Hi, next project for you: a ready-to-fly toy hexacopter with a live-view camera, for teenagers and parents who have never flown anything. We'll sell it only through our web shop, about 60,000 a year. What comes back on toys like this is mostly broken propellers and parcel damage. So it has to arrive in one piece and fully built, and survive a 1 m drop in its box with nothing loose. Customers must be able to change a propeller at home with one small screwdriver, and see which kind goes where.

The box is 680 x 620 x 200 mm inside. Keep the drone under 650 g with its battery. It runs on the pack we already sell as a spare: 7.4 V, 1,500 mAh, 68 x 34 x 17 mm, with an XT30 plug and a three-pole JST XH balance lead. That is charged outside the drone, so people need to swap it without tools. I want 0.14 h in the air, a bit over 8 minutes, and it should still climb when the pack is down to 6.6 V. It has to talk to our 2.4 GHz handset.

They'll fly it in living rooms, and in gardens on dry days, damp air included. It will hit walls, and the propellers shouldn't be what touches first. Count on landings at 1 m/s, which means 20 N upward on one side of the undercarriage. Put lights out by every rotor so you can follow it at dusk. The camera is the only load. You tip it by hand from level to at least 40 degrees down, it stays where you put it in flight, and it keeps 25 mm off the ground at any setting.

# The design

**1. What has to be lifted, and for how long**

My mass budget is 500 g. Counting the pieces gives about 550 g, so I size the drive for that. Hover then needs 0.55 × 9.81 / 6 = 0.9 N a rotor. The pack holds 7.4 × 1.5 = 11.1 Wh. Flying 0.14 h at an average of 62 W takes 8.7 Wh and leaves a reserve. The other load case is the landing, with 20 N up on one skid.

**2. Six 178 mm propellers in a 680 mm box**

The shafts stand on a hexagon of 210 mm radius. Neighbours are therefore also 210 mm apart, which leaves 32 mm between blade tips.
- 127 mm propellers would make a smaller drone. Ideal hover power goes with 1/diameter, so they would need 40% more of it.
- 200 mm propellers with the same tip gap would take about 680 mm, the whole box, with no room for packing.

Three propellers turn each way, alternating, so that their torques cancel.

**3. A small brushed motor, geared 6:1**

I estimate 1.45 N a rotor at 6,000 rpm, for 18 mN·m. A 12 x 20 mm coreless motor gives 1.6 mN·m an ampere, so 3.6 mN·m at a 2.4 A limit. Driving the propeller directly, it would be five times too weak. Direct brushless motors would do the job, but six three-phase drives need 36 transistors where brushed motors need six. The price is brush wear.

An 11-tooth brass pinion drives a 66-tooth acetal gear, module 0.4. At 90% efficiency the rotor gets 16 mN·m at the rated 2 A and 19.6 at the limit. Full thrust therefore lies above the continuous rating and is for short bursts. Hover, at about 4,700 rpm and 11 mN·m, lies well below it.

**4. One moulding sets the mesh**

Motor and bearings could sit in the shells, but then every shell tolerance would reach the teeth. Instead, one PA6 carrier holds the motor sleeve and both 683 bearings, with centres 15.4 mm apart. Two webs brace the bearing tower. Damp nylon swells by about 0.7%, which is 0.1 mm on the centres, so the teeth keep their full height. Lift goes from the propeller screw through adaptor, shaft and gear hub into the lower bearing.

**5. Two shells across the whole span**

Separate arms would be easier to replace, but each needs a joint at its root and a connector for its wires. I use an upper and a lower shell that include all six arms. From the upper gate to the far pod edge is about 235 mm in a 1.2 mm wall, a ratio of about 195. That calls for PP, as ABS would struggle to fill it. A broken arm means a new shell.

**6. Something that meets the wall first**

Each rotor gets a PA6 guard whose flange reaches 96.5 mm from the shaft, against 89 mm for the blade tip. The flange covers 46.5° to each side of its arm. A flat wall from any direction meets one at most 41° off its arm. A full ring would add mass on the inboard side, where no wall can reach, though a hand can. The flange lies about 17 mm below the blades, so it protects up to roughly 23° of tilt. A fin at the end of each arm reaches higher. The strut's channel holds a strip of five LEDs.

**7. Legs long enough for the camera**

The belly stands 100 mm up on two T-shaped skids, 144 mm apart. The legs are 10 x 0.5 mm aluminium tube, splayed by 27°.
- Across the leg act 20 × sin 27° = 9.1 N. At the mount's mouth, 80 mm away, that gives 725 N·mm / 33.8 mm³ = 21 MPa.
- With all 20 N on one end pad, bending there gives about 42 MPa, and the skid beside its clamp sees 20 × 51.5 / 20.8 = 50 MPa. Even tripled at the edge of a cross hole, both stay below the yield of 6063-T6, about 170 MPa.
- The same tube in nylon would bend more than 20 times as far.

Foam pads soften the touch. Cross holes and pegs stop the tubes from turning in their clamps.

**8. A tilt that holds by friction**

Detents would allow only fixed angles, and a servo adds mass and wires to a hand setting. The camera hangs between two cheeks, with an O-ring squeezed on each side. At under 20 g and with no part more than 31 mm ahead of the pivot, it needs less than 0.2 N × 31 mm = 6 mN·m. I expect about 20 from the rings. Lugs on the knobs stop the tilt at 0° and 45°.

**9. Pack, board and wires**

The pack lies in a belly bay 72 mm long between two bulkheads, with foam above and in front. A snap door closes it. The XT30 pair hangs on loose leads and is parted outside. Six motors at 2.4 A plus lights, camera and logic make 14.9 A, just inside the 15 A of connector and fuse, and only in bursts: flight takes about 8 A.

The board carries the controller, inertial chip, 2.4 GHz receiver, and a transistor, shunt and fuse for each motor. Motor and light leads run through notched combs in the arms to plugs on the board.

**Making**

- Shells, propellers, caps: moulded PP. The shells' bosses and slots all lie along the pull.
- Canopy, tray, door, covers, clamps, camera case, hood, knobs and bracket: moulded ABS. In tray and door, edges where steel shuts on steel lean 3°.
- Carriers, guards, leg mounts: moulded PA6. Gears and hub adaptors: moulded acetal.
- Pinions: turned and hobbed brass.
- Rotor shafts: stainless wire, headed, knurled and ground.
- Tubes: sawn, drilled in a jig, anodised.
- Pads: moulded foam. Plugs: moulded TPE. Cushions: die-cut.
- Board: four-layer FR4.
- Bought: motors, bearings, pack, connectors, switch, LEDs, camera module with its transmitter, O-rings, 113 screws.

**Assembly**

1. Lay door, switch, nose LED and sockets into the lower shell. Screw the board to the tray, and the tray down.
2. Build each drive: bearings, motor with pinion, then gear and shaft from below, adaptor from above: a grey one on the three drives with white and black leads.
3. Seat the drives, screw them from below through the gear covers, lay the wires and plug them in.
4. Screw the canopy to the upper shell, close the shells, fit the motor covers.
5. Plug in each guard, swing it up, drive its four screws.
6. Fit propellers, screws and caps.
7. Fit bracket and camera, then leg mounts and skids, and last the pack.

**Service**

- Propeller: pry off the cap, undo one screw.
- Guard: four screws and a plug.
- Motor: take off the guard, both covers and two screws, unsolder its leads, lift it out upward.

**Check against the brief**

- Box: met, 616 x 557 x 178 mm in 680 x 620 x 200 mm.
- Under 650 g: met by estimate at 550 g, though a tenth over my own budget. The closed rings asked for under "Walls" and the deeper arms asked for below come on top, so the total must be checked again with them.
- 0.14 h in the air: to be tested.
- Climb at 6.6 V: to be tested. I estimate thrust at 1.35 times the weight.
- Pack swap without tools: met, a finger frees the latch and the XT30 pair parts by hand. The buyer must still say whether the spare pack gives 14.9 A and has a protection board, as the model assumes.
- Handset link: to be tested, once we know its protocol from the buyer.
- Live view: open. The camera sends at 5.8 GHz, and I have to ask what will receive and show the picture.
- Walls: met in level flight and up to about 23° of tilt; missed beyond that, away from the fins. A table leg can still reach the blades between two guards. Each rotor needs a closed ring at blade height, and its mass has to be worked into flight time and climb. It must be a separate part put on from above, because on the guard it would strike the motor cover and hub adaptor as the guard slides in. What carries it has still to be worked out, above all inboard: the 1.3 mm flange twists too easily to keep a knocked ring off the blades.
- Landing: met in the tubes. Clamps, mounts and the mounts' screws in the PP belly are to be tested.
- Camera range: met, 0 to 45° for the 40° asked. Ground clearance: met, about 29 mm at its lowest, for 25 mm. Holding in flight: to be tested.
- Propeller change: met, one screw. Raised dots pair the clockwise propellers with their pods. With one hexagon for all, the wrong hand would fit too, push down, and could flip the drone at take-off. So only the anticlockwise hubs have the 4.8 mm hexagon, and the clockwise ones have a 4.2 mm square. The hexagon's socket lets in a square of 3.6 mm at most, and the hexagon would need a square socket of 5.3 mm. A wrong hub therefore stands 5 mm too high, where its screw doesn't reach the adaptor. This costs a second adaptor mould.
- Lights at every rotor: met, five LEDs each. How well they show at dusk is to be tested.
- Damp air: to be tested. The tooth overlap gets thin when the carrier swells.
- 1 m parcel drop: to be tested, above all the door latch with its 1 mm catch. With 11 mm above and below, even a perfectly even stop means 1,000 / 11 = 91 g, and 70 N from the pack on the door. Packing and latch have to be worked out for that first.
- 60,000 a year: the processes suit it; not costed.

Other weak spots:
- I estimate the arms' own frequency at 90 to 110 Hz, and 6,000 rpm is 100 Hz. The arms need a deeper section that lifts them well clear of it, with the rings' mass counted in.
- The small plugs on the board are all alike, so they need checking before first power.
- The firmware must hold the current limit and stop all six motors when a rotor is blocked. If it fails, a blocked motor draws 8.4 V / 0.6 Ω = 14 A on a full pack, which the 15 A fuse lets pass, and would burn. So each motor has its own fast 4 A fuse. The 2.4 A limit is 60% of its rating. At 14 A, over three times the rating, such a fuse opens within about 0.2 s. By then the winding has taken 14² × 0.5 × 0.2 = 20 J, which warms a gram of copper by about 50 °C. Below about 8 A the fuse is slow or holds, so a motor whose rotor only drags still depends on the firmware. Before release, each shunt needs a cut-off in hardware too.

The model that follows doesn't have the closed rings, the deeper arms, the hardware cut-offs or a latch and packing worked out for the drop yet. Please hold back its release until they are done.

design.py (build123d, millimetres) builds the pieces and their assembly, and ends with product, the parts list, where each made piece names the folder of its shop programs. Its other words: bodies: what moves as one, the first standing still; joins: how the copies of a body hold; joints: a tree, each at 0 in the pose drawn; after: joints that move first; holds_by: the pair that keeps a setting, or hand, or load; flexible: thin and springy; stops: copies that meet at the end of a range; couples: gears, screws, belts and cables; cables: drawn only; order: each copy with the way it comes from, and how far; show: about six seconds of the product at work; limbs: a latch, tab or flap that bends as part of its piece; yearly: how many are made in a year; spec: the ratings, loads, sizes and flows of such a product; drives: what moves each axis; tools: tool points with their payload; balances: it walks, flies, swims or balances. Part 1 of 3:

FILE: design.py
"""Six-rotor FPV toy drone: geared brushed drives, lit guards, T skids and a camera that is tilted by hand."""

import math
from functools import cache

from build123d import *


# ---- Layout. The nose points to -y. An arm's frame has its origin under the rotor, x outward along the arm.
ROTOR_CIRCLE = 210  # six shafts on a regular hexagon
ARM_KINDS = ("side", "rear", "rear", "side", "front", "front")  # from +x, anticlockwise
ARM_HEADINGS = (11, 71, 109, 169, 238, 302)
BLADE_ANGLES = (92, 92, 86, 68, 92, 84)
WALL = 1.2
DRAFT = 1
SHUT_OFF = 3  # the lean of an edge along which the mould's halves shut on each other
CORNER_R = WALL / 2  # inside corners of the battery tray, and of the camera's back, knobs and bracket
SKIRT = 5  # a skin runs this far past the seam, where it is cut off

# ---- Screws: thread-forming, 2 and 1.7 mm
PILOT, CLEAR, BOSS = 1.6, 2.3, 4.2
SMALL_PILOT, SMALL_CLEAR, SMALL_BOSS = 1.35, 2.0, 3.8
PILOT_DEPTH = 5.6
WELL = 4.4  # takes a screw's head

# ---- Arms: x along the side arm, half width, crown, keel
ARM_ROWS = [(-200, 21, 140, 102.5), (-170, 20.5, 142.5, 103), (-145, 19, 144.5, 106.5), (-115, 16.5, 146, 115), (-85, 13.5, 147, 123.5),
            (-62, 11.5, 147.2, 129.5), (-45, 10.7, 147.2, 131.5), (-33, 11.1, 147.4, 131.5), (-24, 12.1, 147.6, 131.2), (-17, 13.2, 147.6, 131.2)]
ARM_COMMON = -62  # outboard of this all arms are alike; inboard they are stretched
ARM_STRETCH = {"front": 0.8, "side": 1, "rear": 1.3}
ARM_ROOT = {"front": -172, "side": -196, "rear": -229}
ARM_INSET = 14  # the arms end this far from the middle, inside the fuselage
ARM_FULLNESS, NECK_FULLNESS, NECK_START, ARM_LEAN = 2.3, 3.4, -45, 4  # toward the pod the section flares and squares up, and so blends into it
SEAM_Z, POD_SEAM_Z = 131, 140
SEAM_RAMP = (-130, -55)
ARM_SCREWS = (-73, -120)
ARM_RIBS = (-64, -90, -140)
RIB_HEIGHT, RIB_ROOT = 4.5, 1.1
TONGUE_H, TONGUE_T = 2, 1  # at the two outer ribs, tongues line the shells' edges up
MOTOR_WIRE, THIN_WIRE, PACK_WIRE = 1.1, 0.7, 1.8  # 24, 30 and 18 AWG
COMB_HALF, COMB_NOTCH, COMB_DEPTH = 8, 5, 5  # each screw tower has two notched wings, which hold the wires under the seam
SLOT_COUNT, SLOT_FIRST, SLOT_PITCH, SLOT_WIDTH = 6, -35, 4.3, 1.2
VENT_COUNT, VENT_FIRST, VENT_PITCH, VENT_WIDTH = 4, -108, 6.5, 1.8

# ---- Pods
POD_X, POD_R, NECK_X, NECK_R = -1.5, 18.5, -20, 12.5
POD_TOP, POD_BOTTOM, POD_LEAN, POD_EDGE = 148, 130.5, 5, 2.4
COLUMNS = [(-13.5, 10.3), (-13.5, -10.3)]  # the carrier's screws
PLINTH_X, PLINTH_L, PLINTH_W, PLINTH_Z = -46, 27, 9.4, 128.5  # the guard's foot bears here
FOOT_SCREWS = [(PLINTH_X - 7.5, 0), (PLINTH_X + 7.5, 0)]
LEDGE_Z = PLINTH_Z + 0.8  # the light's socket drops in from inside onto this ledge
GEAR_WINDOW_R, PINION_WINDOW_R = 13.7, 4.5  # the gear comes out this way

# ---- Fuselage: y, half width at the seam, shoulder (x, z), roof edge (x, z), ridge z, roof camber
BODY_ROWS = [(-96, 19, 18, 135.5, 14, 138, 138.7, 0.17), (-80, 26, 23.5, 140.5, 15, 145.5, 147, 0.37), (-62, 34, 29.5, 145, 17, 151.5, 154, 0.6),
             (-42, 38, 32, 147.5, 20, 156, 160, 0.9), (-22, 39, 32, 148, 22.5, 158, 165, 0.8), (0, 39, 31.5, 148, 23, 158, 167.4, 0.8),
             (25, 37.5, 30.5, 146, 22, 156.5, 166, 0.8), (50, 34, 29, 142, 20, 153.5, 162.5, 0.8), (72, 30.5, 27, 138.5, 16.5, 150, 156.5, 0.6),
             (88, 27.5, 25, 136, 13.5, 145.5, 149.5, 0.4), (99, 24.5, 22.5, 134.5, 11.5, 140.5, 143, 0.3)]
BELLY_Z, BELLY_TUCK = 100, 5.5
FLOOR_Z = BELLY_Z + WALL
NOSE_Y, TAIL_Y = -93, 96
NOSE_LEAN, TAIL_LEAN = 5, 12
NOSE_STEP = [(15, 0), (10.5, 2.4), (-10.5, 2.4), (-15, 0)]  # across the nose the seam steps up
CHIN = [(-81, 109), (-68, BELLY_Z)]
STERN = [(79, BELLY_Z), (90, 112)]
BODY_SCREWS = [(11, -75), (-11, -75), (0, 85)]
DECK_Y, DECK_Z, DECK_SLOPE, STEP_LEAN = -20, 154.8, 8, 12  # the canopy's seat
DECK_WINDOW = (45, 65, 28)  # width, length, y: the board's plugs are reached this way
SPRUE_Y, SPRUE_TOP, SPRUE_D = -8, 165, 2.8  # the stump of the sprue stays under the canopy
CANOPY_SCREWS = [(-14.5, 158.5), (69.5, 149.3)]  # y and seat; a driver reaches both through the battery bay
CANOPY_GAP = 0.2
RAIL, RAIL_H = [(20.5, -24), (32, -24), (32, 30), (27, 55), (13.5, 84), (18.5, 45), (20.5, 10)], 1  # the raised band along each side of the canopy
SCOOP_Y, SCOOP_Z, SCOOP_SLOPE = -66, 152, 12
SCOOP = [(7.5, 0), (9.5, 25), (0, 30), (-9.5, 25), (-7.5, 0)]
LOUVRE_COUNT, LOUVRE_PITCH, LOUVRE_HEIGHT = 5, 5.8, 0.7
LAMP_Y, LAMP_Z, LAMP_D = NOSE_Y + 10.5, 121, 3  # 3 mm LED in the nose

# ---- Drive
MODULE, PINION_TEETH, GEAR_TEETH, TOOTH_SHIFT = 0.4, 11, 66, 0.35
PINION_BACKLASH, GEAR_BACKLASH = 0.04, 0.1  # the teeth have their full height, and stay in mesh when damp air swells the carrier
MOTOR_X = -MODULE * (PINION_TEETH + GEAR_TEETH) / 2
MOTOR_D, MOTOR_L, MOTOR_SHAFT, MOTOR_NOSE = 12, 20, 1.5, 4
VOLTS, MOTOR_RPM, MOTOR_OHMS, MOTOR_IDLE = 7.4, 44000, 0.5, 0.12  # free speed, winding and free current: 1.6 mN m an ampere
RATED_AMPS, LIMIT_AMPS, MESH_EFFICIENCY, ROTOR_RPM = 2, 2.4, 0.9, 6000  # the board holds each motor under the limit
MOTOR_TAG = (-2.5, 2.5, 1.1)  # solder tags on the rear cap: x, y, height
MOTOR_SCREW, MOTOR_SCREW_L, MOTOR_HOLES = 1.6, 3, (-4.5, 4.5)  # two M1.6 holes in its face, 9 apart
SHAFT_D, SHAFT_L, KNURL_L, SHAFT_PLAY = 3, 28, 4, 0.01
TIP_D, TIP_L = 2.8, 5.4  # with its knurl the tip passes the bearings
GEAR_BORE, ADAPTOR_BORE = SHAFT_D - 0.08, TIP_D - 0.08
BEARING_D, BEARING_W, INNER_RING_D, BALL_CIRCLE, BEARING_BALL = 7, 3, 4.3, 5, 1.2  # ball bearing 683, 3 x 7 x 3; its balls are drawn as one ring
BEARING_GRIP = 0.09  # as moulded: the nylon seats still grip the outer rings when they are damp and warm
END_FLOAT = 0.3  # the shaft slides in both bearings, and its tip stops the adaptor this far above the upper one
GEAR_W, GEAR_HUB_L, GEAR_RISE, GEAR_WEB = 2.6, 4.4, 1.2, 1.1
PINION_L, PINION_BORE = 3.2, MOTOR_SHAFT - 0.05
CARRIER_Z, CARRIER_PLATE, SLEEVE_H, SLEEVE_D, TOWER_D, TOWER_H = 135.3, 1, 15, 14.5, 9.6, 17.7
SLEEVE_COLLAR, SLEEVE_WINDOWS = 3.5, [(180, 55), (42, 20), (-42, 20)]  # heading and half angle: the downwash cools the can through these
COLUMN_H = POD_TOP - WALL - CARRIER_Z
BRACE_T, BRACE_H = 1.1, COLUMN_H - 0.5  # a web from each column keeps the bearing tower from rocking
GEAR_Z = CARRIER_Z - GEAR_HUB_L
PINION_Z = GEAR_Z + 1
MOTOR_Z = CARRIER_Z + CARRIER_PLATE
ADAPTOR_Z = CARRIER_Z + TOWER_H + END_FLOAT
ADAPTOR_D, ADAPTOR_L, KEY_L = 6.5, 11.7, 5
HUB_KEYS = {"CCW": (6, 4.8, 7), "CW": (4, 4.2, 7.4)}  # sides, width across flats, boss round the socket; neither hub goes onto the other's key
GEAR_COVER_T, GEAR_COVER_R = 1.1, 14.8
COVER_H, COVER_W, COVER_WALL, COVER_FRONT, COVER_BACK, COVER_EAR = 11, 17.2, 1, -8.5, -29, 1.2
COVER_CORNER, COVER_EDGE, COVER_LEAN, COVER_DRAFT = 6, 3.2, 16, 3

# ---- Propeller: radius, chord, blade angle, thickness
BLADE_ROWS = [(5, 6.5, 25, 2.4), (12, 9.5, 27, 2.1), (22, 17.5, 25, 1.8), (35, 23, 20, 1.5), (52, 23, 15, 1.3), (70, 19.5, 12, 1.1), (82, 14.5, 10.5, 1),
              (87, 9.5, 10, 1), (89, 4.5, 10, 1)]
BLADE_EDGE, BLADE_NOSE, BLADE_CAMBER, BLADE_Z = 0.85, 0.25, 0.04, 4.1  # both edges are blunt and rounded
HUB_D, HUB_H, HUB_BOWL = 13, 6.2, 1.7
PROP_Z = ADAPTOR_Z + ADAPTOR_L + WALL - HUB_H
CAP_H = 11.5
SPIGOT_D, SPIGOT_H, SPIGOT_SLIT, SEGMENT_H, SEGMENT_T = 10, 4.2, 1.2, 2.7, 1.2  # two stiff segments centre the cap
TAB_W, TAB_T, BEAD, BEAD_Z = 4, 0.8, 0.25, 3.3  # two sprung tabs hold the cap with about 15 N
PRY_NOTCH = (4.5, 1.2)  # for a fingernail, in the cap's rim
DOT_D, DOT_H, BLADE_DOT, POD_DOT = 2, 0.4, 14, 11  # a raised dot pairs the clockwise propellers with their pods

# ---- Guard; heights from its underside
GUARD_Z = 146
ARC_INNER, ARC_OUTER, ARC_HALF, ARC_T, RIM_W, RIM_H = 89, 96.5, 46.5, 1.3, 2.8, 2.8
HORN_HALF, BALL_D = 66, 4.6
EYES, EYE_D, EYE_T = [(0, 12), (0, -12)], 5.6, 1.6
SPOKE_ANGLE, SPOKE_L, SPOKE_W, SPOKE_H = 35, 82.5, 4.8, 2.6
BOW_CENTRE, BOW_R, BOW_DEPTH = (-6, 72), 119, 4
STRUT_W = 8.2  # at the heel; it narrows upward by its draft
FOOT_TOP, FOOT_T = PLINTH_Z - GUARD_Z, 1.8
FOOT_WINDOW = (8.8, 3)  # the plug is drawn out through it and plugged in; then the foot swings up over it
FIN_TIP = (99, 15)
STRIP_W, STRIP_T, STRIP_SPAN, STRIP_LEDS = 4, 0.4, (-2, 48), 5

# ---- Battery bay and door
BATTERY = (34, 68, 17)  # 7.4 V, 1500 mAh
BAY_W, BAY_L, BAY_H, BAY_FRONT = 35.4, 72, 22.4, -22  # it takes packs to 35 x 70 x 19
BULKHEAD_T, BULKHEAD_DROP, BULKHEAD_LEAD = 1.8, 15.5, 2  # a wall at each end of the pack; the leads pass under the front one
CUSHION, CUSHION_CORNER = (24, 10, 6), 2  # foam over the pack and in front of it, squeezed by a third
HINGE_Y, KNUCKLE_R, HINGE_PIN, HINGE_HUB, HINGE_CHEEK = 69, 7, 4, 3.2, 2.6  # the open door bears on the bay's rear edge, far below its pins
HINGE_Z = BELLY_Z + KNUCKLE_R
DOOR_T, DOOR_GAP, DOOR_SWING = 2.6, 0.25, 90
LATCH_X, LATCH_W, LATCH_H, LATCH_REACH, LATCH_CATCH, LATCH_SWING = 8, 15, 19, 3.8, 1, 6.8
LATCH_T, LATCH_TAB, LATCH_POST, LATCH_BRIDGE = 1.4, 4, 2.6, 2  # the leg that bends hangs from a stiff post; about 4 N free it
TRAY_FRONT, TRAY_BACK, TRAY_WALL = BAY_FRONT - LATCH_REACH - 2, HINGE_Y + KNUCKLE_R + 0.6, 1.1
BAY_Y = HINGE_Y - 6 - BAY_L / 2
BATTERY_Y, BATTERY_Z = BAY_Y + (BAY_L - BATTERY[1]) / 2, BELLY_Z + DOOR_T
TRAY_SCREWS = [(s * (BAY_W / 2 + 4), y) for s in (-1, 1) for y in (8, 58)]
XT30, XT30_POLES, XT30_PLUG_L, XT30_SOCKET_L, XT30_CUP = (10.2, 5.2), (-2.5, 2.5), 7, 8.6, 2
XT30_AT = (-10, -15.5, 121)  # the pair hangs on its leads: it comes out of the bay with the pack, and is parted in the open
BALANCE_PLUG, BALANCE_PITCH, BALANCE_AT = (4.1, 9.8, 7.5), 2.5, (5.5, -14.5, 116)  # JST XH, three poles
CLEAT_Y, CLEAT_Z = -8, 136.4  # it takes the pull on the battery lead

# ---- Control board and its sockets
BOARD_W, BOARD_L, BOARD_T, BOARD_CORNER, BOARD_Y, BOARD_Z = 54, 64, 1.2, 2, 27, 129
BOARD_HOLES = [(x, y) for x in (-14, 14) for y in (-28, 28)]
SOCKET, PLUG, PLUG_DEPTH, PITCH, PIN_HOLE = (5.4, 3.6, 4.5), (4.2, 2.4, 8), 3.2, 1.25, 0.7  # two poles, 1 A
MOTOR_SOCKET, MOTOR_PLUG, MOTOR_PLUG_DEPTH, MOTOR_PITCH, MOTOR_PIN_HOLE = (7.5, 3.8, 6), (6.3, 2.6, 6.5), 4.4, 2.5, 1  # JST EH, two poles, 3 A
TURNS, SIDES = [1, -1] * 3, (1, 1, -1, -1, -1, 1)  # each rotor: anticlockwise or clockwise, and right or left
CHANNEL_X, CHANNEL_Y = 23.2, {"front": -19, "side": -2, "rear": 15}
MOTOR_PORTS = [(side * CHANNEL_X, CHANNEL_Y[kind], 90) for kind, side in zip(ARM_KINDS, SIDES)]  # x, y, angle
LIGHT_PORTS = [(x, y + 7.7, 90) for x, y, _ in MOTOR_PORTS]
CAMERA_PORT, LAMP_PORT, SWITCH_PORT = (-CHANNEL_X, -27.5, 90), (CHANNEL_X, -27.5, 90), (-6, 28.5, 0)
SMALL_PORTS = [*LIGHT_PORTS, CAMERA_PORT, LAMP_PORT, SWITCH_PORT]
BATTERY_PADS, AERIAL_PAD = [(8.5, -28), (3, -28)], (6, 29)
SWITCH_AT, CAMERA_SOCKET = (-BAY_W / 2 - 7.5, 33), (-12, TRAY_FRONT - 5.8)  # both in the belly
KEEPER_Z, KEEPERS = 4.6, [(-BAY_W / 2 - 0.8, SWITCH_AT[1], 180, 2.9, 6.1), (CAMERA_SOCKET[0], TRAY_FRONT - 0.6, -90, 1.9, 4.4)]  # x, y, heading, foot, reach
KEEPER_W, KEEPER_LEAN = 3.2, 0.25

# ---- Slide switch, from its data sheet
SLIDE_SWITCH_L = 8.6  # body length along the travel
SLIDE_SWITCH_W = 4.4  # body width
SLIDE_SWITCH_H = 4.5  # body height, along the lever
SLIDE_SWITCH_TURN = 0  # 0: lever up from the board, 90: lever level with the board
SLIDE_SWITCH_MID = 2.25  # height of the body's middle above the board
SLIDE_SWITCH_LEVER = 4  # how far the lever stands out
SLIDE_SWITCH_LEVER_X = 2  # lever size along the travel
SLIDE_SWITCH_LEVER_Y = 1.5  # lever size across
SLIDE_SWITCH_TRAVEL = 2  # travel from one position to the next
SLIDE_SWITCH_WAYS = 2  # positions
SLIDE_SWITCH_PINS = [[-2, 0], [0, 0], [2, 0]]  # pins' places on the board, x and y
SLIDE_SWITCH_PEGS = [-4.1, 4.1]  # x of the frame's solder legs, if it has them
SLIDE_SWITCH_PIN = 0.6  # pin width

# ---- Landing gear
SKID_Y, SKID_D, SKID_L, LEG_D, TUBE_WALL = -17, 8, 168, 10, 0.5
PAD_D, PAD_L, PAD_EDGE = 24, 29, 3.5
SKID_Z = PAD_D / 2
LEG_X, LEG_SPLAY = 27, 27
LEG_REACH = (BELLY_Z - SKID_Z) / math.cos(math.radians(LEG_SPLAY))
SKID_X = LEG_X + (BELLY_Z - SKID_Z) * math.tan(math.radians(LEG_SPLAY))
MOUNT_T, MOUNT_SEAT, MOUNT_L, MOUNT_FLANGE = 3.4, 5, 19, (14.6, 32)
MOUNT_HOLES, MOUNT_PILOT = [(x, y) for x in (-4, 4) for y in (-12.5, 12.5)], 7.6  # the inner pair takes the leg's moment
MOUNT_RIBS, MOUNT_RIB_W, MOUNT_GRIP = 4, 1.2, 0.09  # ribs without draft grip the leg over the socket's length
LEG_PIN, LEG_PIN_Y, LEG_PIN_HOLE = 12.5, 9, 2.1  # a screw's tip pins the leg in its mount
LEG_L = round(LEG_REACH - MOUNT_SEAT - SKID_D / 2 - 0.3, 1)
CLAMP_L, CLAMP_RISE, CLAMP_WALL, CLAMP_GAP, CLAMP_SCREW, CLAMP_LUG = 36, 19, 1.4, 0.2, (9.6, 8.6), 1.8
LEG_PEG, LEG_PEG_Y, SKID_PEG, PEG_PLAY, PEG_H = 4, 12, 3, 0.1, 1.6  # the clamp's pegs key leg and skid by their cross holes
LEG_PEG_Z = LEG_PEG_Y + MOUNT_SEAT + LEG_L - LEG_REACH

# ---- Camera; its frame has z along the lens and x along the pivot
CAMERA_Y, CAMERA_Z, CAMERA_TILT, TILT_RANGE = -46, 54, 15, (0, 45)
CASE_W, CASE_H, CASE_CORNER, CASE_SPLIT, CASE_FRONT, CASE_BACK = 30, 31, 7, 4, 11, -11
HOOD_D, HOOD_END, LENS_D, LENS_END = 17, 25, 12.5, 31
HOOD_FLANGE_D, HOOD_FLANGE_T = 18.6, 0.9
MODULE_BOARD, MODULE_Z, MODULE_HOLE = (16, 22, 1.2), 2.8, 1.9
MODULE_SCREWS, MODULE_PINS = [(-5, 8.9), (5, -8.9)], [(5, 8.9), (-5, -8.9)]  # two screws hold it
RING_BORE, RING_CORD, RING_GAP = 6.5, 1.5, 1.1  # O-ring 6.5 x 1.5, squeezed a fifth once the cheek bears on its knob
RING_SEAT_D, RING_SEAT_H, SADDLE_T = RING_BORE + 0.1, 0.9, 0.8  # the ring sits on the case, and stops under a saddle on the cheek
PIVOT_X = CASE_W / 2 + RING_SEAT_H
CHEEK_T, NECK_W, NECK_L, BRACKET_EAR, BRACKET_T = 2, 16, 12, 10.5, 1.8
CHEEK_X = CASE_W / 2 + RING_GAP
KNOB_SIZE, KNOB_H, STEM_D, TENON, TENON_L = (17, 19), 5.5, 5, 3.4, 2
LUG_W, LUG_R, LUG_H = 1.6, 4.8, 1.05  # on the knob's stem; it ends the tilt both ways
KNOB_X = CHEEK_X + CHEEK_T + 0.07
CASE_SCREWS, CASE_SEAT = [(CASE_W / 2 - 4, 5.5), (4 - CASE_W / 2, -5.5)], CASE_SPLIT + 1.6
BRACKET_H = BELLY_Z - CAMERA_Z
NECK_FLOOR = 21.2  # the neck is cored out down to here

UP = (Align.CENTER, Align.CENTER, Align.MIN)
DOWN = (Align.CENTER, Align.CENTER, Align.MAX)


# ---------------------------------------------------------------- shapes that many pieces use
def tan(angle):
    return math.tan(math.radians(angle))


def polar(radius, angle, centre=(0, 0)):
    return centre[0] + radius * math.cos(math.radians(angle)), centre[1] + radius * math.sin(math.radians(angle))


def pegs(points, d, z0, z1, draft=0):
    """Round posts or pins: d across at z0, narrowing by their draft toward z1."""
    planes = [Plane((x, y, z0), z_dir=(0, 0, z1 - z0)) for x, y in points]
    height = abs(z1 - z0)
    if draft:
        return [Solid.make_cone(d / 2, d / 2 - height * tan(draft), height, p) for p in planes]
    return [Solid.make_cylinder(d / 2, height, p) for p in planes]


def block(x, y, length, width, z0, z1, draft=0):
    """A rib, pad or pocket: length by width at z0, narrowing by its draft toward z1."""
    less = 2 * abs(z1 - z0) * tan(draft)
    return Solid.make_loft([Wire.make_rect(length - s, width - s, Plane((x, y, z))) for z, s in ((z0, 0), (z1, less))], ruled=True)


def rounded(cup, radius, rim):
    """A cup or a pocket with all its edges rounded, but those of its rim, which lies at that height."""
    with BuildPart() as part:
        add(cup)
        fillet([edge for edge in part.edges() if abs(edge.center().Z - rim) > 0.01], radius)
    return part.part


def inside_corners(edges):
    return [edge for edge in edges if edge.is_interior]


def slit(a, b, width, z0, z1, draft=0):
    """A block that runs from a to b."""
    middle, angle = ((a[0] + b[0]) / 2, (a[1] + b[1]) / 2, 0), math.degrees(math.atan2(b[1] - a[1], b[0] - a[0]))
    return block(0, 0, math.dist(a, b), width, z0, z1, draft).moved(Location(middle, angle))


def socket_bore(at, d, floor, mouth):
    """A socket for a can or tube: d across at its floor, with the least draft and a lead-in."""
    return pegs([at], d, floor, mouth, -0.6) + pegs([at], d + 0.7, mouth, mouth - math.copysign(0.8, mouth - floor), 30)


def teardrop(a, ra, b, rb, z):
    """The outline round two circles, at height z."""
    way = math.degrees(math.atan2(b[1] - a[1], b[0] - a[0]))
    turn = math.degrees(math.acos((ra - rb) / math.dist(a, b)))
    p = [(*polar(r, way + angle, c), z) for c, r, angle in ((a, ra, turn), (a, ra, 180), (a, ra, -turn), (b, rb, -turn), (b, rb, 0), (b, rb, turn))]
    return Wire([Edge.make_three_point_arc(*p[:3]), Edge.make_line(p[2], p[3]), Edge.make_three_point_arc(*p[3:]), Edge.make_line(p[5], p[0])])


def lozenge(a, ra, b, rb, z0, z1, draft=0):
    """A slot or pad round two circles, narrowing by its draft from z0 toward z1."""
    less = abs(z1 - z0) * tan(draft)
    return Solid.make_loft([teardrop(a, ra, b, rb, z0), teardrop(a, ra - less, b, rb - less, z1)], ruled=True)


def prism(points, plane, half):
    """A polygon in that plane, drawn out by half to each side."""
    face = Face(Wire.make_polygon([plane.from_local_coords((u, v, -half)) for u, v in points]))
    return Solid.extrude(face, plane.z_dir * 2 * half)


def inset(points, by):
    """An anticlockwise polygon with every side moved inward."""
    moved = []
    for a, b, c in zip(points[-1:] + points, points, points[1:] + points[:1]):
        n, m = ((Vector(q) - Vector(p)).normalized().rotate(Axis.Z, 90) for p, q in ((a, b), (b, c)))
        corner = Vector(b) + (n + m) * (by / (1 + n.dot(m)))
        moved.append((corner.X, corner.Y))
    return moved


def between(rows, x):
    """The row at x, on curves through the given rows that never overshoot them."""
    rates = [[(v - u) / (b[0] - a[0]) for u, v in zip(a, b)] for a, b in zip(rows, rows[1:])]
    slopes = [rates[0], *([2 * p * q / (p + q) if p * q > 0 else 0 for p, q in zip(a, b)] for a, b in zip(rates, rates[1:])), rates[-1]]
    k = min(max(sum(r[0] <= x for r in rows) - 1, 0), len(rows) - 2)
    h = rows[k + 1][0] - rows[k][0]
    t = (x - rows[k][0]) / h
    return [(1 + 2 * t) * (1 - t) ** 2 * a + t * (1 - t) ** 2 * h * p + t * t * (3 - 2 * t) * b + t * t * (t - 1) * h * q
            for a, b, p, q in zip(rows[k], rows[k + 1], slopes[k], slopes[k + 1])]


def steps(first, last, count):
    return [first + (last - first) * k / (count - 1) for k in range(count)]


def bowed(a, b, rise, normal):
    """An arc from a to b that stands rise off its chord."""
    a, b = Vector(a), Vector(b)
    return Edge.make_three_point_arc(a, (a + b) / 2 + (b - a).cross(Vector(normal)).normalized() * rise, b)


# ---------------------------------------------------------------- the skin of arms, pods and fuselage
ARMS = [Location((*polar(ROTOR_CIRCLE, 60 * k), 0), heading) for k, heading in enumerate(ARM_HEADINGS)]


def on_arm(k, x, y=0, z=0):
    return tuple((ARMS[k] * Pos(x, y, z)).position)


def on_arms(features):
    """The solids that features(kind) gives, on all six arms."""
    return [solid.moved(place) for kind, place in zip(ARM_KINDS, ARMS) for solid in features(kind)]


def stretched(kind, x):
    return x if x > ARM_COMMON else ARM_COMMON + (x - ARM_COMMON) * ARM_STRETCH[kind]


def arm_row(kind, x):
    """Half width, crown and keel at x."""
    return between([(stretched(kind, r[0]), *r[1:]) for r in ARM_ROWS], x)[1:]


def seam(kind, x):
    start, end = stretched(kind, SEAM_RAMP[0]), SEAM_RAMP[1]
    return SEAM_Z + (POD_SEAM_Z - SEAM_Z) * min(max((x - start) / (end - start), 0), 1)


def arm_section(kind, x, side, wall):
    """Above (side 1) or below (-1) the seam: a full ellipse that leans in from the seam and runs on past it."""
    half, crown, keel = arm_row(kind, x)
    mid = seam(kind, x)
    half, high, skirt = half - wall, (crown - mid if side > 0 else mid - keel) - wall, SKIRT + wall
    quarter = [(half + skirt * tan(ARM_LEAN), -skirt), (half + skirt / 2 * tan(ARM_LEAN), -skirt / 2), (half, 0)]
    fullness = ARM_FULLNESS + (NECK_FULLNESS - ARM_FULLNESS) * max((x - NECK_START) / (ARM_ROWS[-1][0] - NECK_START), 0)
    for angle in (16, 34, 53, 72):
        c, s = (v ** (2 / fullness) for v in polar(1, angle))
        quarter.append(((half - high * s * tan(ARM_LEAN)) * c, high * s))
    points = [(x, y, mid + side * z) for y, z in quarter + [(0, high)] + [(-y, z) for y, z in reversed(quarter)]]
    return Wire([Edge.make_spline(points, parameters=[0, 0.6, *steps(1.2, 11.2, 11), 11.8, 12.4]), Edge.make_line(points[-1], points[0])])


@cache
def pod_skin(side, wall):
    end = (POD_TOP - wall) if side > 0 else (POD_BOTTOM + wall)
    skirt = SKIRT + 1 + 2 * wall
    more = skirt * tan(POD_LEAN) - wall
    with BuildPart() as pod:
        add(lozenge((POD_X, 0), POD_R + more, (NECK_X, 0), NECK_R + more, POD_SEAM_Z - side * skirt, end, POD_LEAN))
        fillet(pod.edges().group_by(Axis.Z)[-(side > 0)], POD_EDGE - wall)
        if side < 0:
            add(block(PLINTH_X, 0, PLINTH_L - 2 * wall, PLINTH_W - 2 * wall, PLINTH_Z + wall, POD_SEAM_Z - 4 - wall, -POD_LEAN))
    return pod.part


@cache
def arm_skin(kind, side, wall):
    stations = steps(ARM_ROOT[kind] + wall, NECK_START, 13) + steps(NECK_START, ARM_ROWS[-1][0] - wall, 4)[1:]
    with BuildPart() as arm:
        add(Solid.make_loft([arm_section(kind, x, side, wall) for x in stations]))
        add(pod_skin(side, wall))
    return arm.part


def body_section(y, side, wall):
    """Flank, facet and roof above the seam; a tub below it."""
    _, half, sx, sz, rx, rz, ridge, camber = between(BODY_ROWS, y)
    skirt = SKIRT + 2 + 3 * wall
    if side > 0:
        slope = (between(BODY_ROWS, y + 1)[6] - between(BODY_ROWS, y - 1)[6]) / 2
        foot = half + (half - sx) * skirt / (sz - SEAM_Z)
        right = [(foot, SEAM_Z - skirt), (sx, sz), (rx, rz)]
        corners = inset(right + [(0, ridge)] + [(-x, z) for x, z in reversed(right)], wall * math.hypot(1, slope))
        rises = (0, 0.4, camber, camber, 0.4, 0)
    else:
        lean = BELLY_TUCK / (SEAM_Z - BELLY_Z)
        left = [(wall - half - skirt * lean, SEAM_Z + skirt), (wall - half + (SEAM_Z - BELLY_Z + skirt) * lean, BELLY_Z - skirt)]
        corners, rises = left + [(-x, z) for x, z in reversed(left)], (0, 0, 0)
    points = [(x, y, z) for x, z in corners]
    edges = [bowed(a, b, rise, (0, -1, 0)) if rise else Edge.make_line(a, b) for a, b, rise in zip(points, points[1:], rises)]
    return Wire(edges + [Edge.make_line(points[-1], points[0])])


@cache
def fuselage_skin(side, wall):
    if side > 0:
        profile = [(y + way * (z - SEAM_Z) * tan(lean), z) for y, way, lean, z in
                   ((NOSE_Y, 1, NOSE_LEAN, 110), (TAIL_Y, -1, TAIL_LEAN, 110), (TAIL_Y, -1, TAIL_LEAN, 180), (NOSE_Y, 1, NOSE_LEAN, 180))]
    else:
        profile = [(NOSE_Y, SEAM_Z), *CHIN, *STERN, (TAIL_Y, SEAM_Z), (TAIL_Y + 1, 150), (NOSE_Y - 1, 150)]
    with BuildPart() as fuselage:
        add(Solid.make_loft([body_section(y, side, wall) for y in steps(BODY_ROWS[0][0], BODY_ROWS[-1][0], 16)]))
        add(prism(inset(profile, wall), Plane.YZ, 60), mode=Mode.INTERSECT)
    return fuselage.part


@cache
def airframe(side, wall):
    """Fuselage, arms and pods as one solid: the outside (wall 0) or the room inside."""
    with BuildPart() as arms:
        for k in (5, 0, 1):
            add(arm_skin(ARM_KINDS[k], side, wall).moved(ARMS[k]).split(Plane.YZ.offset(ARM_INSET)))
        mirror(about=Plane.YZ)
    with BuildPart() as frame:
        add(fuselage_skin(side, wall))
        add(arms.part)
    return frame.part


@cache
def past_seam(side):
    """All that lies on the other side of the seam."""
    def ramp(kind):
        start = stretched(kind, SEAM_RAMP[0])
        return [prism([(start, SEAM_Z), (POD_R + 8, SEAM_Z), (POD_R + 8, POD_SEAM_Z), (SEAM_RAMP[1], POD_SEAM_Z)], Plane.XZ, POD_R + 4)]

    with BuildPart() as beyond:
        add(block(0, 0, 540, 490, SEAM_Z, SEAM_Z - side * 50))
        add(on_arms(ramp) + [prism(NOSE_STEP, Plane.XZ, 3).moved(Pos(0, NOSE_Y, SEAM_Z))], mode=Mode.ADD if side > 0 else Mode.SUBTRACT)
    return beyond.part


# ---------------------------------------------------------------- shells
DECK = Plane((0, DECK_Y, DECK_Z), x_dir=(1, 0, 0), z_dir=(0, tan(DECK_SLOPE), 1))
SCOOP_FLOOR = Plane((0, SCOOP_Y, SCOOP_Z), x_dir=(1, 0, 0), z_dir=(0, -tan(SCOOP_SLOPE), 1))
MOUNT_SCREWS = [(s * (LEG_X + x), SKID_Y + y) for s in (1, -1) for x, y in MOUNT_HOLES]
BRACKET_SCREWS = [(0, CAMERA_Y - BRACKET_EAR), (0, CAMERA_Y + BRACKET_EAR)]


def deck_z(y):
    return DECK_Z - (y - DECK_Y) * tan(DECK_SLOPE)


def over_deck(step=0.0, down=0.0):
    """The corner that the canopy takes: behind the step, above the deck."""
    y, end = DECK_Y - step, TAIL_Y + 40
    return prism([(y, deck_z(y) - down), (end, deck_z(end) - down), (end, 200), (y - 45 * tan(STEP_LEAN), 200)], Plane.YZ, 35 + step)


def scoop(more):
    outline = lambda by, z: Wire.make_polygon([SCOOP_FLOOR.from_local_coords((x, y, z)) for x, y in inset(SCOOP, -by)])
    return Solid.make_loft([outline(more * 0.7, -more), outline(more * 0.7 + (8 + more) * tan(24), 8)], ruled=True)


def shell_screws():
    """Where the shells are screwed together: x, y, the height at which their bosses meet, the underside of the roof, the belly."""
    found = [(x, y, SEAM_Z - 2, deck_z(y) - WALL if y > 0 else between(BODY_ROWS, y)[5], BELLY_Z) for x, y in BODY_SCREWS]
    for k, kind in enumerate(ARM_KINDS):
        for x in (stretched(kind, x) for x in ARM_SCREWS):
            _, crown, keel = arm_row(kind, x)
            found.append((*on_arm(k, x)[:2], round(seam(kind, x) - 2, 1), crown - WALL, keel))
    return found


def arm_ribs(kind, side):
    ribs = []
    for x in (stretched(kind, x) for x in ARM_RIBS):
        half, crown, keel = arm_row(kind, x)
        root = crown if side > 0 else keel
        ribs.append(block(x, 0, RIB_ROOT, 1.9 * half, root + side, root - side * RIB_HEIGHT, 0.6))
    return ribs


def spoke_seats(more):
    """The notches in a pod's top in which the guard's spokes lie."""
    return [lozenge(eye, EYE_D / 2 + 0.3 + more, polar(16, math.copysign(SPOKE_ANGLE, eye[1]), eye), SPOKE_W / 2 + 0.4 + more, GUARD_Z - more, POD_TOP + 1, -5)
            for eye in EYES]


def lamp_finger():
    """It hangs from the roof between the nose lamp's legs, and keeps the lamp in its hole."""
    return block(0, LAMP_Y + 2.1, 0.9, 4, LAMP_Z - 0.5, between(BODY_ROWS, LAMP_Y)[6] - 0.6, -0.55)


def socket_finger(kind):
    """It hangs from the arm's crown, and keeps the light's socket on its ledge."""
    return [block(PLINTH_X + 1.9, 0, 1, 3, LEDGE_Z + SOCKET[2] + 0.1, arm_row(kind, PLINTH_X)[1] - 0.6, -0.55)]


@cache
def upper_outside():
    """The upper shell's outside, with all that is let into it."""
    def slots(kind):
        return [slit((x - 3.6, s * 3), (x + 0.6, s * 7.2), SLOT_WIDTH, POD_SEAM_Z + 1.2, POD_TOP + 0.5, -1)
                for x in (SLOT_FIRST - n * SLOT_PITCH for n in range(SLOT_COUNT)) for s in (1, -1)]

    def pod_holes(kind):
        return [lozenge((MOTOR_X, 0), SLEEVE_D / 2 + 0.3, (0, 0), TOWER_D / 2 + 0.4, POD_TOP - WALL, POD_TOP + 1),
                block(MOTOR_X - SLEEVE_D / 2 - 1, 0, 6, 7.6, POD_TOP - WALL - 1.2, POD_TOP + 1),  # way for the motor's leads
                *pegs(COLUMNS, SMALL_CLEAR, POD_TOP + 1, POD_TOP - WALL - 0.5), *spoke_seats(0), *pegs(EYES, PILOT, GUARD_Z + 1, GUARD_Z - PILOT_DEPTH - 0.5)]

    with BuildPart() as louvres:
        add([slit((s * (13.2 - 0.85 * n), -43.6 - LOUVRE_PITCH * n), (s * (21.2 - 0.85 * n), -48.4 - LOUVRE_PITCH * n), 2.4, 143, 165, DRAFT)
             for n in range(LOUVRE_COUNT) for s in (1, -1)])
        add(fuselage_skin(1, 0).moved(Pos(0, 0, LOUVRE_HEIGHT)), mode=Mode.INTERSECT)
    with BuildPart() as recess:
        add(scoop(0))
        with BuildSketch(SCOOP_FLOOR):
            with Locations((0, 9)):
                Rectangle(7.4, 24)
        extrude(amount=1, taper=20, mode=Mode.SUBTRACT)  # the tongue in the scoop
    with BuildPart() as window:
        with BuildSketch(Plane.XY.offset(deck_z(DECK_WINDOW[2]) - 7)):
            with Locations((0, DECK_WINDOW[2])):
                RectangleRounded(*DECK_WINDOW[:2], 6)
        extrude(amount=14, taper=-DRAFT)
    with BuildPart() as outside:
        add(airframe(1, 0))
        add([louvres.part, lamp_finger(), *on_arms(socket_finger)])
        add([dot.moved(arm) for arm, turn in zip(ARMS, TURNS) if turn < 0 for dot in pegs([(POD_DOT, 0)], DOT_D, POD_TOP, POD_TOP + DOT_H, 5)])
        add([over_deck(), recess.part, window.part], mode=Mode.SUBTRACT)
        add([peg for y, z in CANOPY_SCREWS for peg in pegs([(0, y)], WELL + 2, z, deck_z(y) - 0.8, -DRAFT)] + pegs([(0, SPRUE_Y)], SPRUE_D, SPRUE_TOP, deck_z(SPRUE_Y) - 0.6, -DRAFT))
        add([peg for y, z in CANOPY_SCREWS for peg in pegs([(0, y)], CLEAR, z + 1, z - 1.9)] + on_arms(slots) + on_arms(pod_holes), mode=Mode.SUBTRACT)
    return outside.part


@cache
def upper_inside():
    """The room under the upper shell, round its bosses and ribs."""
    def pod_bosses(kind):
        return spoke_seats(WALL) + pegs(EYES, BOSS + 0.2, GUARD_Z, GUARD_Z - 5, DRAFT) + arm_ribs(kind, 1)

    with BuildPart() as room:
        add(airframe(1, WALL))
        add([over_deck(WALL, WALL), scoop(WALL)] + on_arms(pod_bosses), mode=Mode.SUBTRACT)
        add([peg for y, z in CANOPY_SCREWS for peg in pegs([(0, y)], WELL, z - 1.6, deck_z(y) - 3, -DRAFT)])
    with BuildPart() as inside:
        add(room.part)
        add(past_seam(1))
        add([peg for x, y, z, roof, _ in shell_screws() for peg in pegs([(x, y)], BOSS - 0.1, z, roof + 3, -0.6)] + [lamp_finger(), *on_arms(socket_finger)], mode=Mode.SUBTRACT)
        add([peg for x, y, z, roof, _ in shell_screws() for peg in pegs([(x, y)], PILOT + 0.05, z, roof - 0.8, 0.6)])
    return inside.part


def make_upper_shell():
    with BuildPart() as shell:
        add(upper_outside())
        add(upper_inside(), mode=Mode.SUBTRACT)
    return shell.part


def lamp_hole(length=16):
    return Solid.make_cylinder(LAMP_D / 2 - 0.04, length, Plane((0, LAMP_Y, LAMP_Z), z_dir=(0, -1, 0)))


@cache
def lower_outside():
    """The lower shell's outside, with its wells, windows and pilot holes."""
    def vents(kind):
        cuts = []
        for x in (stretched(kind, VENT_FIRST) - n * VENT_PITCH for n in range(VENT_COUNT)):
            half, _, keel = arm_row(kind, x)
            cuts += [slit((x - 3.6, s * 0.6 * half), (x + 1.8, s * 1.1 * half), VENT_WIDTH, seam(kind, x) - 4.2, keel, -DRAFT) for s in (1, -1)]
        return cuts

    def pod_holes(kind):
        return [lozenge((0, 0), GEAR_WINDOW_R, (MOTOR_X, 0), PINION_WINDOW_R, POD_BOTTOM - 1, POD_BOTTOM + WALL + 0.3),
                *pegs(COLUMNS, SMALL_CLEAR, POD_BOTTOM - 1, CARRIER_Z + 0.5), *pegs(FOOT_SCREWS, PILOT, PLINTH_Z - 1, PLINTH_Z + 5),
                block(MOTOR_X, 0, 4.2, 2 * MOTOR_HOLES[1] + 4, POD_BOTTOM - 1, POD_BOTTOM + WALL + 0.3),  # a driver's way to the motor's screws
                block(PLINTH_X, 0, PLUG[0] + 0.4, PLUG[1] + 0.4, PLINTH_Z - 1, LEDGE_Z + 0.3)]

    wells = [peg for x, y, z, _, keel in shell_screws() for peg in pegs([(x, y)], WELL, z - 1.6, keel - 3, -0.6) + pegs([(x, y)], CLEAR, z - 2, z + 0.3)]
    bay_back = HINGE_Y + KNUCKLE_R + 0.05
    with BuildPart() as outside:
        add(airframe(-1, 0))
        add(on_arms(vents) + on_arms(pod_holes) + wells, mode=Mode.SUBTRACT)
        with BuildSketch(Plane.XY.offset(BELLY_Z - 1)):
            with Locations((0, (BAY_FRONT + bay_back) / 2)):
                Rectangle(BAY_W, bay_back - BAY_FRONT)
            with Locations((LATCH_X, BAY_FRONT)):
                Rectangle(LATCH_W + 1, 2 * LATCH_REACH)
            with Locations(SWITCH_AT):
                Rectangle(SLIDE_SWITCH_LEVER_Y + 1, SLIDE_SWITCH_LEVER_X + SLIDE_SWITCH_TRAVEL + 1)
            with Locations(CAMERA_SOCKET):
                Rectangle(PLUG[0] + 0.5, PLUG[1] + 0.5)
            with Locations(*TRAY_SCREWS):
                Circle(CLEAR / 2)
        extrude(amount=1 + WALL + 0.3, mode=Mode.SUBTRACT)
        add(pegs(MOUNT_SCREWS, PILOT + 0.1, BELLY_Z - 1, BELLY_Z + MOUNT_PILOT, 0.6) + pegs(BRACKET_SCREWS, PILOT, BELLY_Z - 1, BELLY_Z + PILOT_DEPTH) + [lamp_hole()], mode=Mode.SUBTRACT)
    return outside.part


@cache
def lower_inside():
    """The room in the lower shell, round its towers, bosses and ribs."""
    def pod_bosses(kind):
        return (pegs(COLUMNS, BOSS + 0.3, POD_BOTTOM, CARRIER_Z, DRAFT) + pegs(FOOT_SCREWS, BOSS + 0.2, PLINTH_Z, PLINTH_Z + 6, DRAFT) + arm_ribs(kind, -1)
                + [block(PLINTH_X, 0, SOCKET[0] + 2.5, SOCKET[1] + 2.5, PLINTH_Z, LEDGE_Z + SOCKET[2] - 0.5, DRAFT)])

    def combs(kind):
        return [block(x, 0, 0.9, 2 * COMB_HALF, seam(kind, x) - 1.4, arm_row(kind, x)[2], -0.55) for x in (stretched(kind, x) for x in ARM_SCREWS)]

    def pockets(kind):
        return [block(PLINTH_X, 0, SOCKET[0] + 0.15, SOCKET[1] + 0.15, LEDGE_Z, LEDGE_Z + SOCKET[2], -0.6)] + [
            block(x, s * COMB_NOTCH, 2, MOTOR_WIRE + 0.05, seam(kind, x) - COMB_DEPTH, seam(kind, x), -0.6) for x in (stretched(kind, x) for x in ARM_SCREWS) for s in (1, -1)]

    def gussets(kind):
        return [block(x, s * (arm_row(kind, x)[0] - WALL - 0.5), TONGUE_T + 0.2, 3, seam(kind, x) + 1, arm_row(kind, x)[2] + 2, -0.55)
                for x in (stretched(kind, x) for x in ARM_RIBS[:2]) for s in (1, -1)]

    def tongues(kind):
        side = [(-0.1, -1), (0.7, TONGUE_H), (1.6, TONGUE_H), (1.7, -1)]  # in from the wall, up from the seam
        return [prism([(s * (arm_row(kind, x)[0] - WALL - y), seam(kind, x) + z) for y, z in side], Plane.YZ.offset(x), TONGUE_T / 2)
                for x in (stretched(kind, x) for x in ARM_RIBS[:2]) for s in (1, -1)]

    with BuildPart() as room:
        add(airframe(-1, WALL))
        add(on_arms(pod_bosses) + on_arms(combs) + on_arms(gussets)
            + pegs(MOUNT_SCREWS, BOSS + 0.6, BELLY_Z, BELLY_Z + MOUNT_PILOT + 1.4, DRAFT) + pegs(BRACKET_SCREWS, BOSS + 0.4, BELLY_Z, BELLY_Z + 7, DRAFT)
            + [block(s * (LEG_X + 5), SKID_Y + y, 22, 1.4, BELLY_Z, BELLY_Z + 13, 0.6) for s in (1, -1) for _, y in MOUNT_HOLES[:2]]  # these spread a leg's moment
            + [block(s * (BAY_W / 2 + 2), HINGE_Y, 3, HINGE_PIN, BELLY_Z, HINGE_Z - HINGE_PIN / 2 - 0.05, DRAFT) for s in (1, -1)]  # the door's pins lie on these
            + [peg for x, y, z, _, keel in shell_screws() for peg in pegs([(x, y)], WELL + 2, z + 1, keel - 3, -0.6)]
            + [block(*CAMERA_SOCKET, SOCKET[0] + 2.2, SOCKET[1] + 2.2, BELLY_Z, BELLY_Z + 3, DRAFT),
               block(*SWITCH_AT, SLIDE_SWITCH_W + 2.2, SLIDE_SWITCH_L + 2.2, BELLY_Z, FLOOR_Z + 2.8, DRAFT),
               block(0, NOSE_Y + 6, LAMP_D + 2.4, 7, CHIN[0][1], LAMP_Z + LAMP_D / 2 + 1.2, DRAFT)], mode=Mode.SUBTRACT)
        add([peg for x, y, z, *_ in shell_screws() for peg in pegs([(x, y)], BOSS + 0.1, z, z + 1.5, -5)] + on_arms(pockets)
            + [block(*at, a + 0.15, b + 0.15, FLOOR_Z, FLOOR_Z + 4) for at, a, b in ((SWITCH_AT, SLIDE_SWITCH_W, SLIDE_SWITCH_L), (CAMERA_SOCKET, *SOCKET[:2]))])
        add(past_seam(-1))
        add(on_arms(tongues), mode=Mode.SUBTRACT)
    return room.part


def make_lower_shell():
    with BuildPart() as shell:
        add(lower_outside())
        add(lower_inside(), mode=Mode.SUBTRACT)
    return shell.part


@cache
def canopy_skin(wall):
    """The fuselage's skin with the two rails on it."""
    skin = fuselage_skin(1, wall)
    with BuildPart() as rails:
        with BuildSketch(Plane.XY.offset(SEAM_Z + 6)):
            Polygon(*inset(RAIL, wall), align=None)
            mirror(about=Plane.YZ)
        extrude(amount=30, taper=3)
        add(skin.moved(Pos(0, 0, RAIL_H)), mode=Mode.INTERSECT)
    with BuildPart() as canopy:
        add([skin, rails.part])
    return canopy.part


@cache
def canopy_inside():
    """The room under the canopy, and what lies beyond its rim."""
    with BuildPart() as inside:
        add(block(0, 10, 130, 240, 115, 195))
        add(over_deck(-CANOPY_GAP, -CANOPY_GAP), mode=Mode.SUBTRACT)
        add(canopy_skin(WALL))
        add([peg for y, z in CANOPY_SCREWS for peg in pegs([(0, y)], BOSS, z, 175, -0.6)], mode=Mode.SUBTRACT)
        add([peg for y, z in CANOPY_SCREWS for peg in pegs([(0, y)], PILOT, z, z + PILOT_DEPTH)])
    return inside.part


def make_canopy():
    with BuildPart() as canopy:
        add(canopy_skin(0))
        add(canopy_inside(), mode=Mode.SUBTRACT)
    return canopy.part


# ---------------------------------------------------------------- battery bay
def bay_room():
    """The inside of the tray, from its rim (z = 0) up."""
    return block(0, (TRAY_FRONT + TRAY_BACK) / 2, BAY_W + 0.2, TRAY_BACK - TRAY_FRONT, 0, BAY_H, 0.6)


def tray_notches():
    """Open toward the belly, for the door's pins."""
    return block(0, HINGE_Y, BAY_W + 9, HINGE_PIN + 0.9, 0, HINGE_Z - FLOOR_Z + HINGE_PIN / 2 + 0.2, SHUT_OFF)

def make_battery_tray():
    roof, middle, low = BAY_H + TRAY_WALL, (TRAY_FRONT + TRAY_BACK) / 2, BAY_H - BULKHEAD_DROP
    posts, post_top, cleat = [(x, y + BOARD_Y) for x, y in BOARD_HOLES], BOARD_Z - FLOOR_Z, CLEAT_Z - FLOOR_Z
    bulkhead = [(0, BAY_H + 0.5), (0.14, low + BULKHEAD_LEAD), (0.7, low), (BULKHEAD_T - 0.15, low), (BULKHEAD_T, BAY_H + 0.5)]  # with a lead-in
    with BuildPart() as room:
        add(bay_room())
        add([prism([(BAY_Y + end * (BAY_L / 2 + y), z) for y, z in bulkhead], Plane.YZ, BAY_W / 2 + 0.4) for end in (1, -1)], mode=Mode.SUBTRACT)
        add([block(s * (BAY_W / 2 - 0.3), BAY_FRONT + 4, 2, 1.2, BAY_H + 0.5, DOOR_T - WALL + 0.3, 0.5) for s in (1, -1)], mode=Mode.SUBTRACT)  # the door shuts against these
        fillet([edge for edge in room.edges() if edge.center().Z > 0.01 and not edge.is_interior], CORNER_R)
    with BuildPart() as tray:
        add(rounded(block(0, middle, BAY_W + 0.2 + 2 * TRAY_WALL, TRAY_BACK - TRAY_FRONT + 2 * TRAY_WALL, 0, roof, 0.6), CORNER_R + TRAY_WALL, 0))
        add([block(s * (BAY_W / 2 + 2), HINGE_Y, 3.6, HINGE_PIN + 7, 0, HINGE_Z - FLOOR_Z + 5, DRAFT) for s in (1, -1)])  # bearings of the door's pins
        fillet(inside_corners(tray.edges(Select.NEW)), CORNER_R)
        add(pegs(posts, BOSS + 0.2, roof, post_top, DRAFT) + [block(sum(x for x, _ in BATTERY_PADS) / 2, CLEAT_Y, 12, 1.6, roof, cleat + 2.5, 0.6)])
        fillet(tray.edges(Select.LAST).group_by(Axis.Z)[0], CORNER_R)
        add(pegs(TRAY_SCREWS, BOSS + 0.2, 0, 6.6, DRAFT) + [block(math.copysign(BAY_W / 2 + 1.5, x), y, 3, 1.2, 0, 6, DRAFT) for x, y in TRAY_SCREWS])
        for x, y, heading, foot, reach in KEEPERS:  # these reach over the switch and the camera's socket
            side = prism([(0, 0), (foot, 0), (foot + KEEPER_LEAN, KEEPER_Z), (reach, KEEPER_Z), (reach - 0.1, KEEPER_Z + 1.4), (0, KEEPER_Z + 5)], Plane.XZ, 3)
            add((side & block(0, 0, 20, KEEPER_W, 0, 12, DRAFT)).moved(Location((x, y, 0), heading)))
        add([room.part, tray_notches(), *(block(x, CLEAT_Y, PACK_WIRE - 0.05, 3, cleat - 1.2, cleat + 3, -DRAFT) for x, _ in BATTERY_PADS)], mode=Mode.SUBTRACT)
        add(pegs(TRAY_SCREWS, PILOT, 0, PILOT_DEPTH, 0.6) + pegs(posts, PILOT, post_top, BAY_H - 0.5, 0.6), mode=Mode.SUBTRACT)
        with BuildSketch(Plane.XY.offset(BAY_H)):
            with Locations((0, BAY_Y - 18), (0, BAY_Y + 18)):
                RectangleRounded(22, 22, 4)
            with Locations((XT30_AT[0] + 3.5, XT30_AT[1] - 1.5)):  # the battery lead and its socket pass here, and a driver to the canopy's screw
                RectangleRounded(19, 11, 2)
            with Locations((0, CANOPY_SCREWS[1][0])):
                Circle(3)
        extrude(amount=TRAY_WALL, mode=Mode.SUBTRACT)
    return tray.part


def make_battery_cushion():
    with BuildPart() as cushion:
        with BuildSketch():
            RectangleRounded(*CUSHION[:2], CUSHION_CORNER)
        extrude(amount=CUSHION[2])
    return cushion.part


LATCH_FACE = BAY_FRONT - LATCH_REACH + DOOR_GAP - HINGE_Y  # y of the latch's outer face, from the hinge
LATCH_LEDGE = WALL - KNUCKLE_R  # the barb's underside
DOOR_TOP, DOOR_W = DOOR_T - KNUCKLE_R, BAY_W - 2 * DOOR_GAP
GUSSET = [(-6.4, DOOR_TOP), (-HINGE_HUB, 0)]


def hinge_pocket():
    """The hollow between the door's two hinge cheeks."""
    inner = KNUCKLE_R - DOOR_T
    with BuildPart() as pocket:
        with BuildSketch(Plane.YZ):
            with BuildLine():
                Polyline((inner, 0), (inner, 5), (-8, 5), (-8, DOOR_TOP), (0, DOOR_TOP))
                RadiusArc((0, DOOR_TOP), (inner, 0), -inner)
            make_face()
        extrude(amount=DOOR_W / 2, both=True)
        add(block(0, 0, DOOR_W - 2 * HINGE_CHEEK, 20, DOOR_TOP, 6, -DRAFT), mode=Mode.INTERSECT)
    return pocket.part


def latch_taper():
    """The latch is widest at its barb, and its sides lean in toward the bridge."""
    side = [(LATCH_W / 2 - abs(z - LATCH_LEDGE) * tan(lean), z) for z, lean in ((-KNUCKLE_R - LATCH_TAB - 0.4, 0.6), (LATCH_LEDGE, 0), (LATCH_H, SHUT_OFF))]
    return prism(side + [(-x, z) for x, z in reversed(side)], Plane.XZ, 15).moved(Pos(LATCH_X, LATCH_FACE))


def make_battery_door():
    """About its hinge. The latch is a U, whose thin leg a finger pulls back until it meets the door."""
    front, base = BAY_FRONT + DOOR_GAP - HINGE_Y, -KNUCKLE_R
    top, lean, inner, barb = base + LATCH_H, 0.4, LATCH_FACE + LATCH_T, LATCH_FACE - DOOR_GAP - LATCH_CATCH
    crotch = top - LATCH_BRIDGE
    edge = [(DOOR_W / 2 - abs(z) * tan(DRAFT), z) for z in (base - 1, 0, 5)]
    with BuildPart() as latch:
        with BuildSketch(Plane.YZ):
            Polygon((front + LATCH_POST + 0.2, base), (front + LATCH_POST - 0.2, top - 1.4), (front + 1, top), (LATCH_FACE + lean + 1.2, top), (LATCH_FACE + lean, top - 1.4),
                    (LATCH_FACE + 0.1, LATCH_LEDGE + 3.2), (barb, LATCH_LEDGE + 0.6), (barb, LATCH_LEDGE), (LATCH_FACE, LATCH_LEDGE),
                    (LATCH_FACE + 0.06, base - LATCH_TAB), (inner, base - LATCH_TAB), (inner + lean, crotch - 0.4), (inner + lean + 0.4, crotch), (front - 0.65, crotch),
                    (front - 0.25, crotch - 0.4), (front, base), align=None)
        extrude(amount=DOOR_W, both=True)
        add(latch_taper(), mode=Mode.INTERSECT)
    with BuildPart() as door:
        with BuildSketch(Plane.YZ):
            with BuildLine():
                Polyline((0, base), (front, base), (front, DOOR_TOP), *GUSSET)
                ThreePointArc(GUSSET[1], (0, HINGE_HUB), (HINGE_HUB, 0))
                Line((HINGE_HUB, 0), (KNUCKLE_R, 0))
                RadiusArc((KNUCKLE_R, 0), (0, base), KNUCKLE_R)
            make_face()
        extrude(amount=DOOR_W, both=True)
        add(prism(edge + [(-x, z) for x, z in reversed(edge)], Plane.XZ, 100), mode=Mode.INTERSECT)
        Cylinder(HINGE_PIN / 2, DOOR_W + 6, rotation=(0, 90, 0))
        add(hinge_pocket(), mode=Mode.SUBTRACT)
        add(latch.part)
    return door.part


# ---------------------------------------------------------------- rotor drive
def gear_outline(teeth, shift, backlash):
    """Involute teeth, 20 degrees, the first on +x."""
    pitch = MODULE * teeth / 2
    base, tip, root = pitch * math.cos(math.radians(20)), pitch + MODULE * (1 + shift), pitch - MODULE * (1.25 - shift)
    involute = lambda r: (a := math.acos(min(base / r, 1))) and math.tan(a) - a
    thick = MODULE * (math.pi / 2 + 2 * shift * tan(20)) - backlash
    half = lambda r: math.degrees(thick / 2 / pitch + involute(pitch) - involute(r))
    flank, edges = (root, (max(root, base) + tip) / 2, tip), []
    for k in range(teeth):
        up, down, following = ([polar(r, 360 * n / teeth + s * half(r)) for r in flank] for n, s in ((k, -1), (k, 1), (k + 1, -1)))
        edges += [Edge.make_three_point_arc(*up), Edge.make_line(up[2], down[2]), Edge.make_three_point_arc(*down[::-1]), Edge.make_line(down[0], following[0])]
    return Face(Wire(edges))


def make_spur_gear():
    rim_r = MODULE * GEAR_TEETH / 2 - 1.9
    with BuildPart() as gear:
        extrude(gear_outline(GEAR_TEETH, -TOOTH_SHIFT, GEAR_BACKLASH).moved(Pos(0, 0, GEAR_RISE)), GEAR_W, dir=(0, 0, 1))
        add(pegs([(0, 0)], 2 * rim_r, GEAR_RISE, GEAR_RISE + GEAR_W - GEAR_WEB, 3), mode=Mode.SUBTRACT)
        add(pegs([(0, 0)], 6.4, GEAR_RISE + GEAR_W, 0, DRAFT) + pegs([(0, 0)], INNER_RING_D, GEAR_RISE, GEAR_HUB_L))
        with PolarLocations(7.4, 6):
            Hole(2.5)
        Hole(GEAR_BORE / 2)
        with Locations((0, 0, GEAR_HUB_L)):
            Cone(GEAR_BORE / 2, GEAR_BORE / 2 + 0.2, 0.3, align=DOWN, mode=Mode.SUBTRACT)
    return gear.part


def make_pinion():
    with BuildPart() as pinion:
        extrude(gear_outline(PINION_TEETH, TOOTH_SHIFT, PINION_BACKLASH), PINION_L, dir=(0, 0, 1))
        Hole(PINION_BORE / 2)
    return pinion.part


def shaft_profile(r):
    tip, step = TIP_D / 2, SHAFT_L - TIP_L
    return [(0, 0), (r - 0.3, 0), (r, 0.3), (r, step), (tip, step + 0.3), (tip, SHAFT_L - 0.3), (tip - 0.3, SHAFT_L), (0, SHAFT_L)]


def make_rotor_shaft():
    """Knurled at both ends, for the gear and the adaptor; the knurls are drawn smooth"""
    with BuildPart() as shaft:
        with BuildSketch(Plane.XZ):
            Polygon(*shaft_profile((SHAFT_D - SHAFT_PLAY) / 2), align=None)
        revolve(axis=Axis.Z)
    return shaft.part


def tube(d, wall, length):
    with BuildPart() as part:
        Cylinder(d / 2, length, align=UP)
        Hole(d / 2 - wall)
    return part.part


def make_bearing_inner_ring():
    with BuildPart() as ring:
        Cylinder(INNER_RING_D / 2, BEARING_W, align=UP)
        Hole(SHAFT_D / 2)
        with Locations((0, 0, BEARING_W / 2)):
            Torus(BALL_CIRCLE / 2, BEARING_BALL / 2 + 0.05, mode=Mode.SUBTRACT)
    return ring.part


def make_bearing_outer_ring():
    with BuildPart() as ring:
        Cylinder(BEARING_D / 2, BEARING_W, align=UP)
        Hole(INNER_RING_D / 2 + 0.05)
        with Locations((0, 0, BEARING_W / 2)):
            Torus(BALL_CIRCLE / 2, BEARING_BALL / 2)
        for z in (0, BEARING_W):
            with Locations((0, 0, z)):
                Cylinder(BEARING_D / 2 - 0.65, 0.6, mode=Mode.SUBTRACT)
    return ring.part
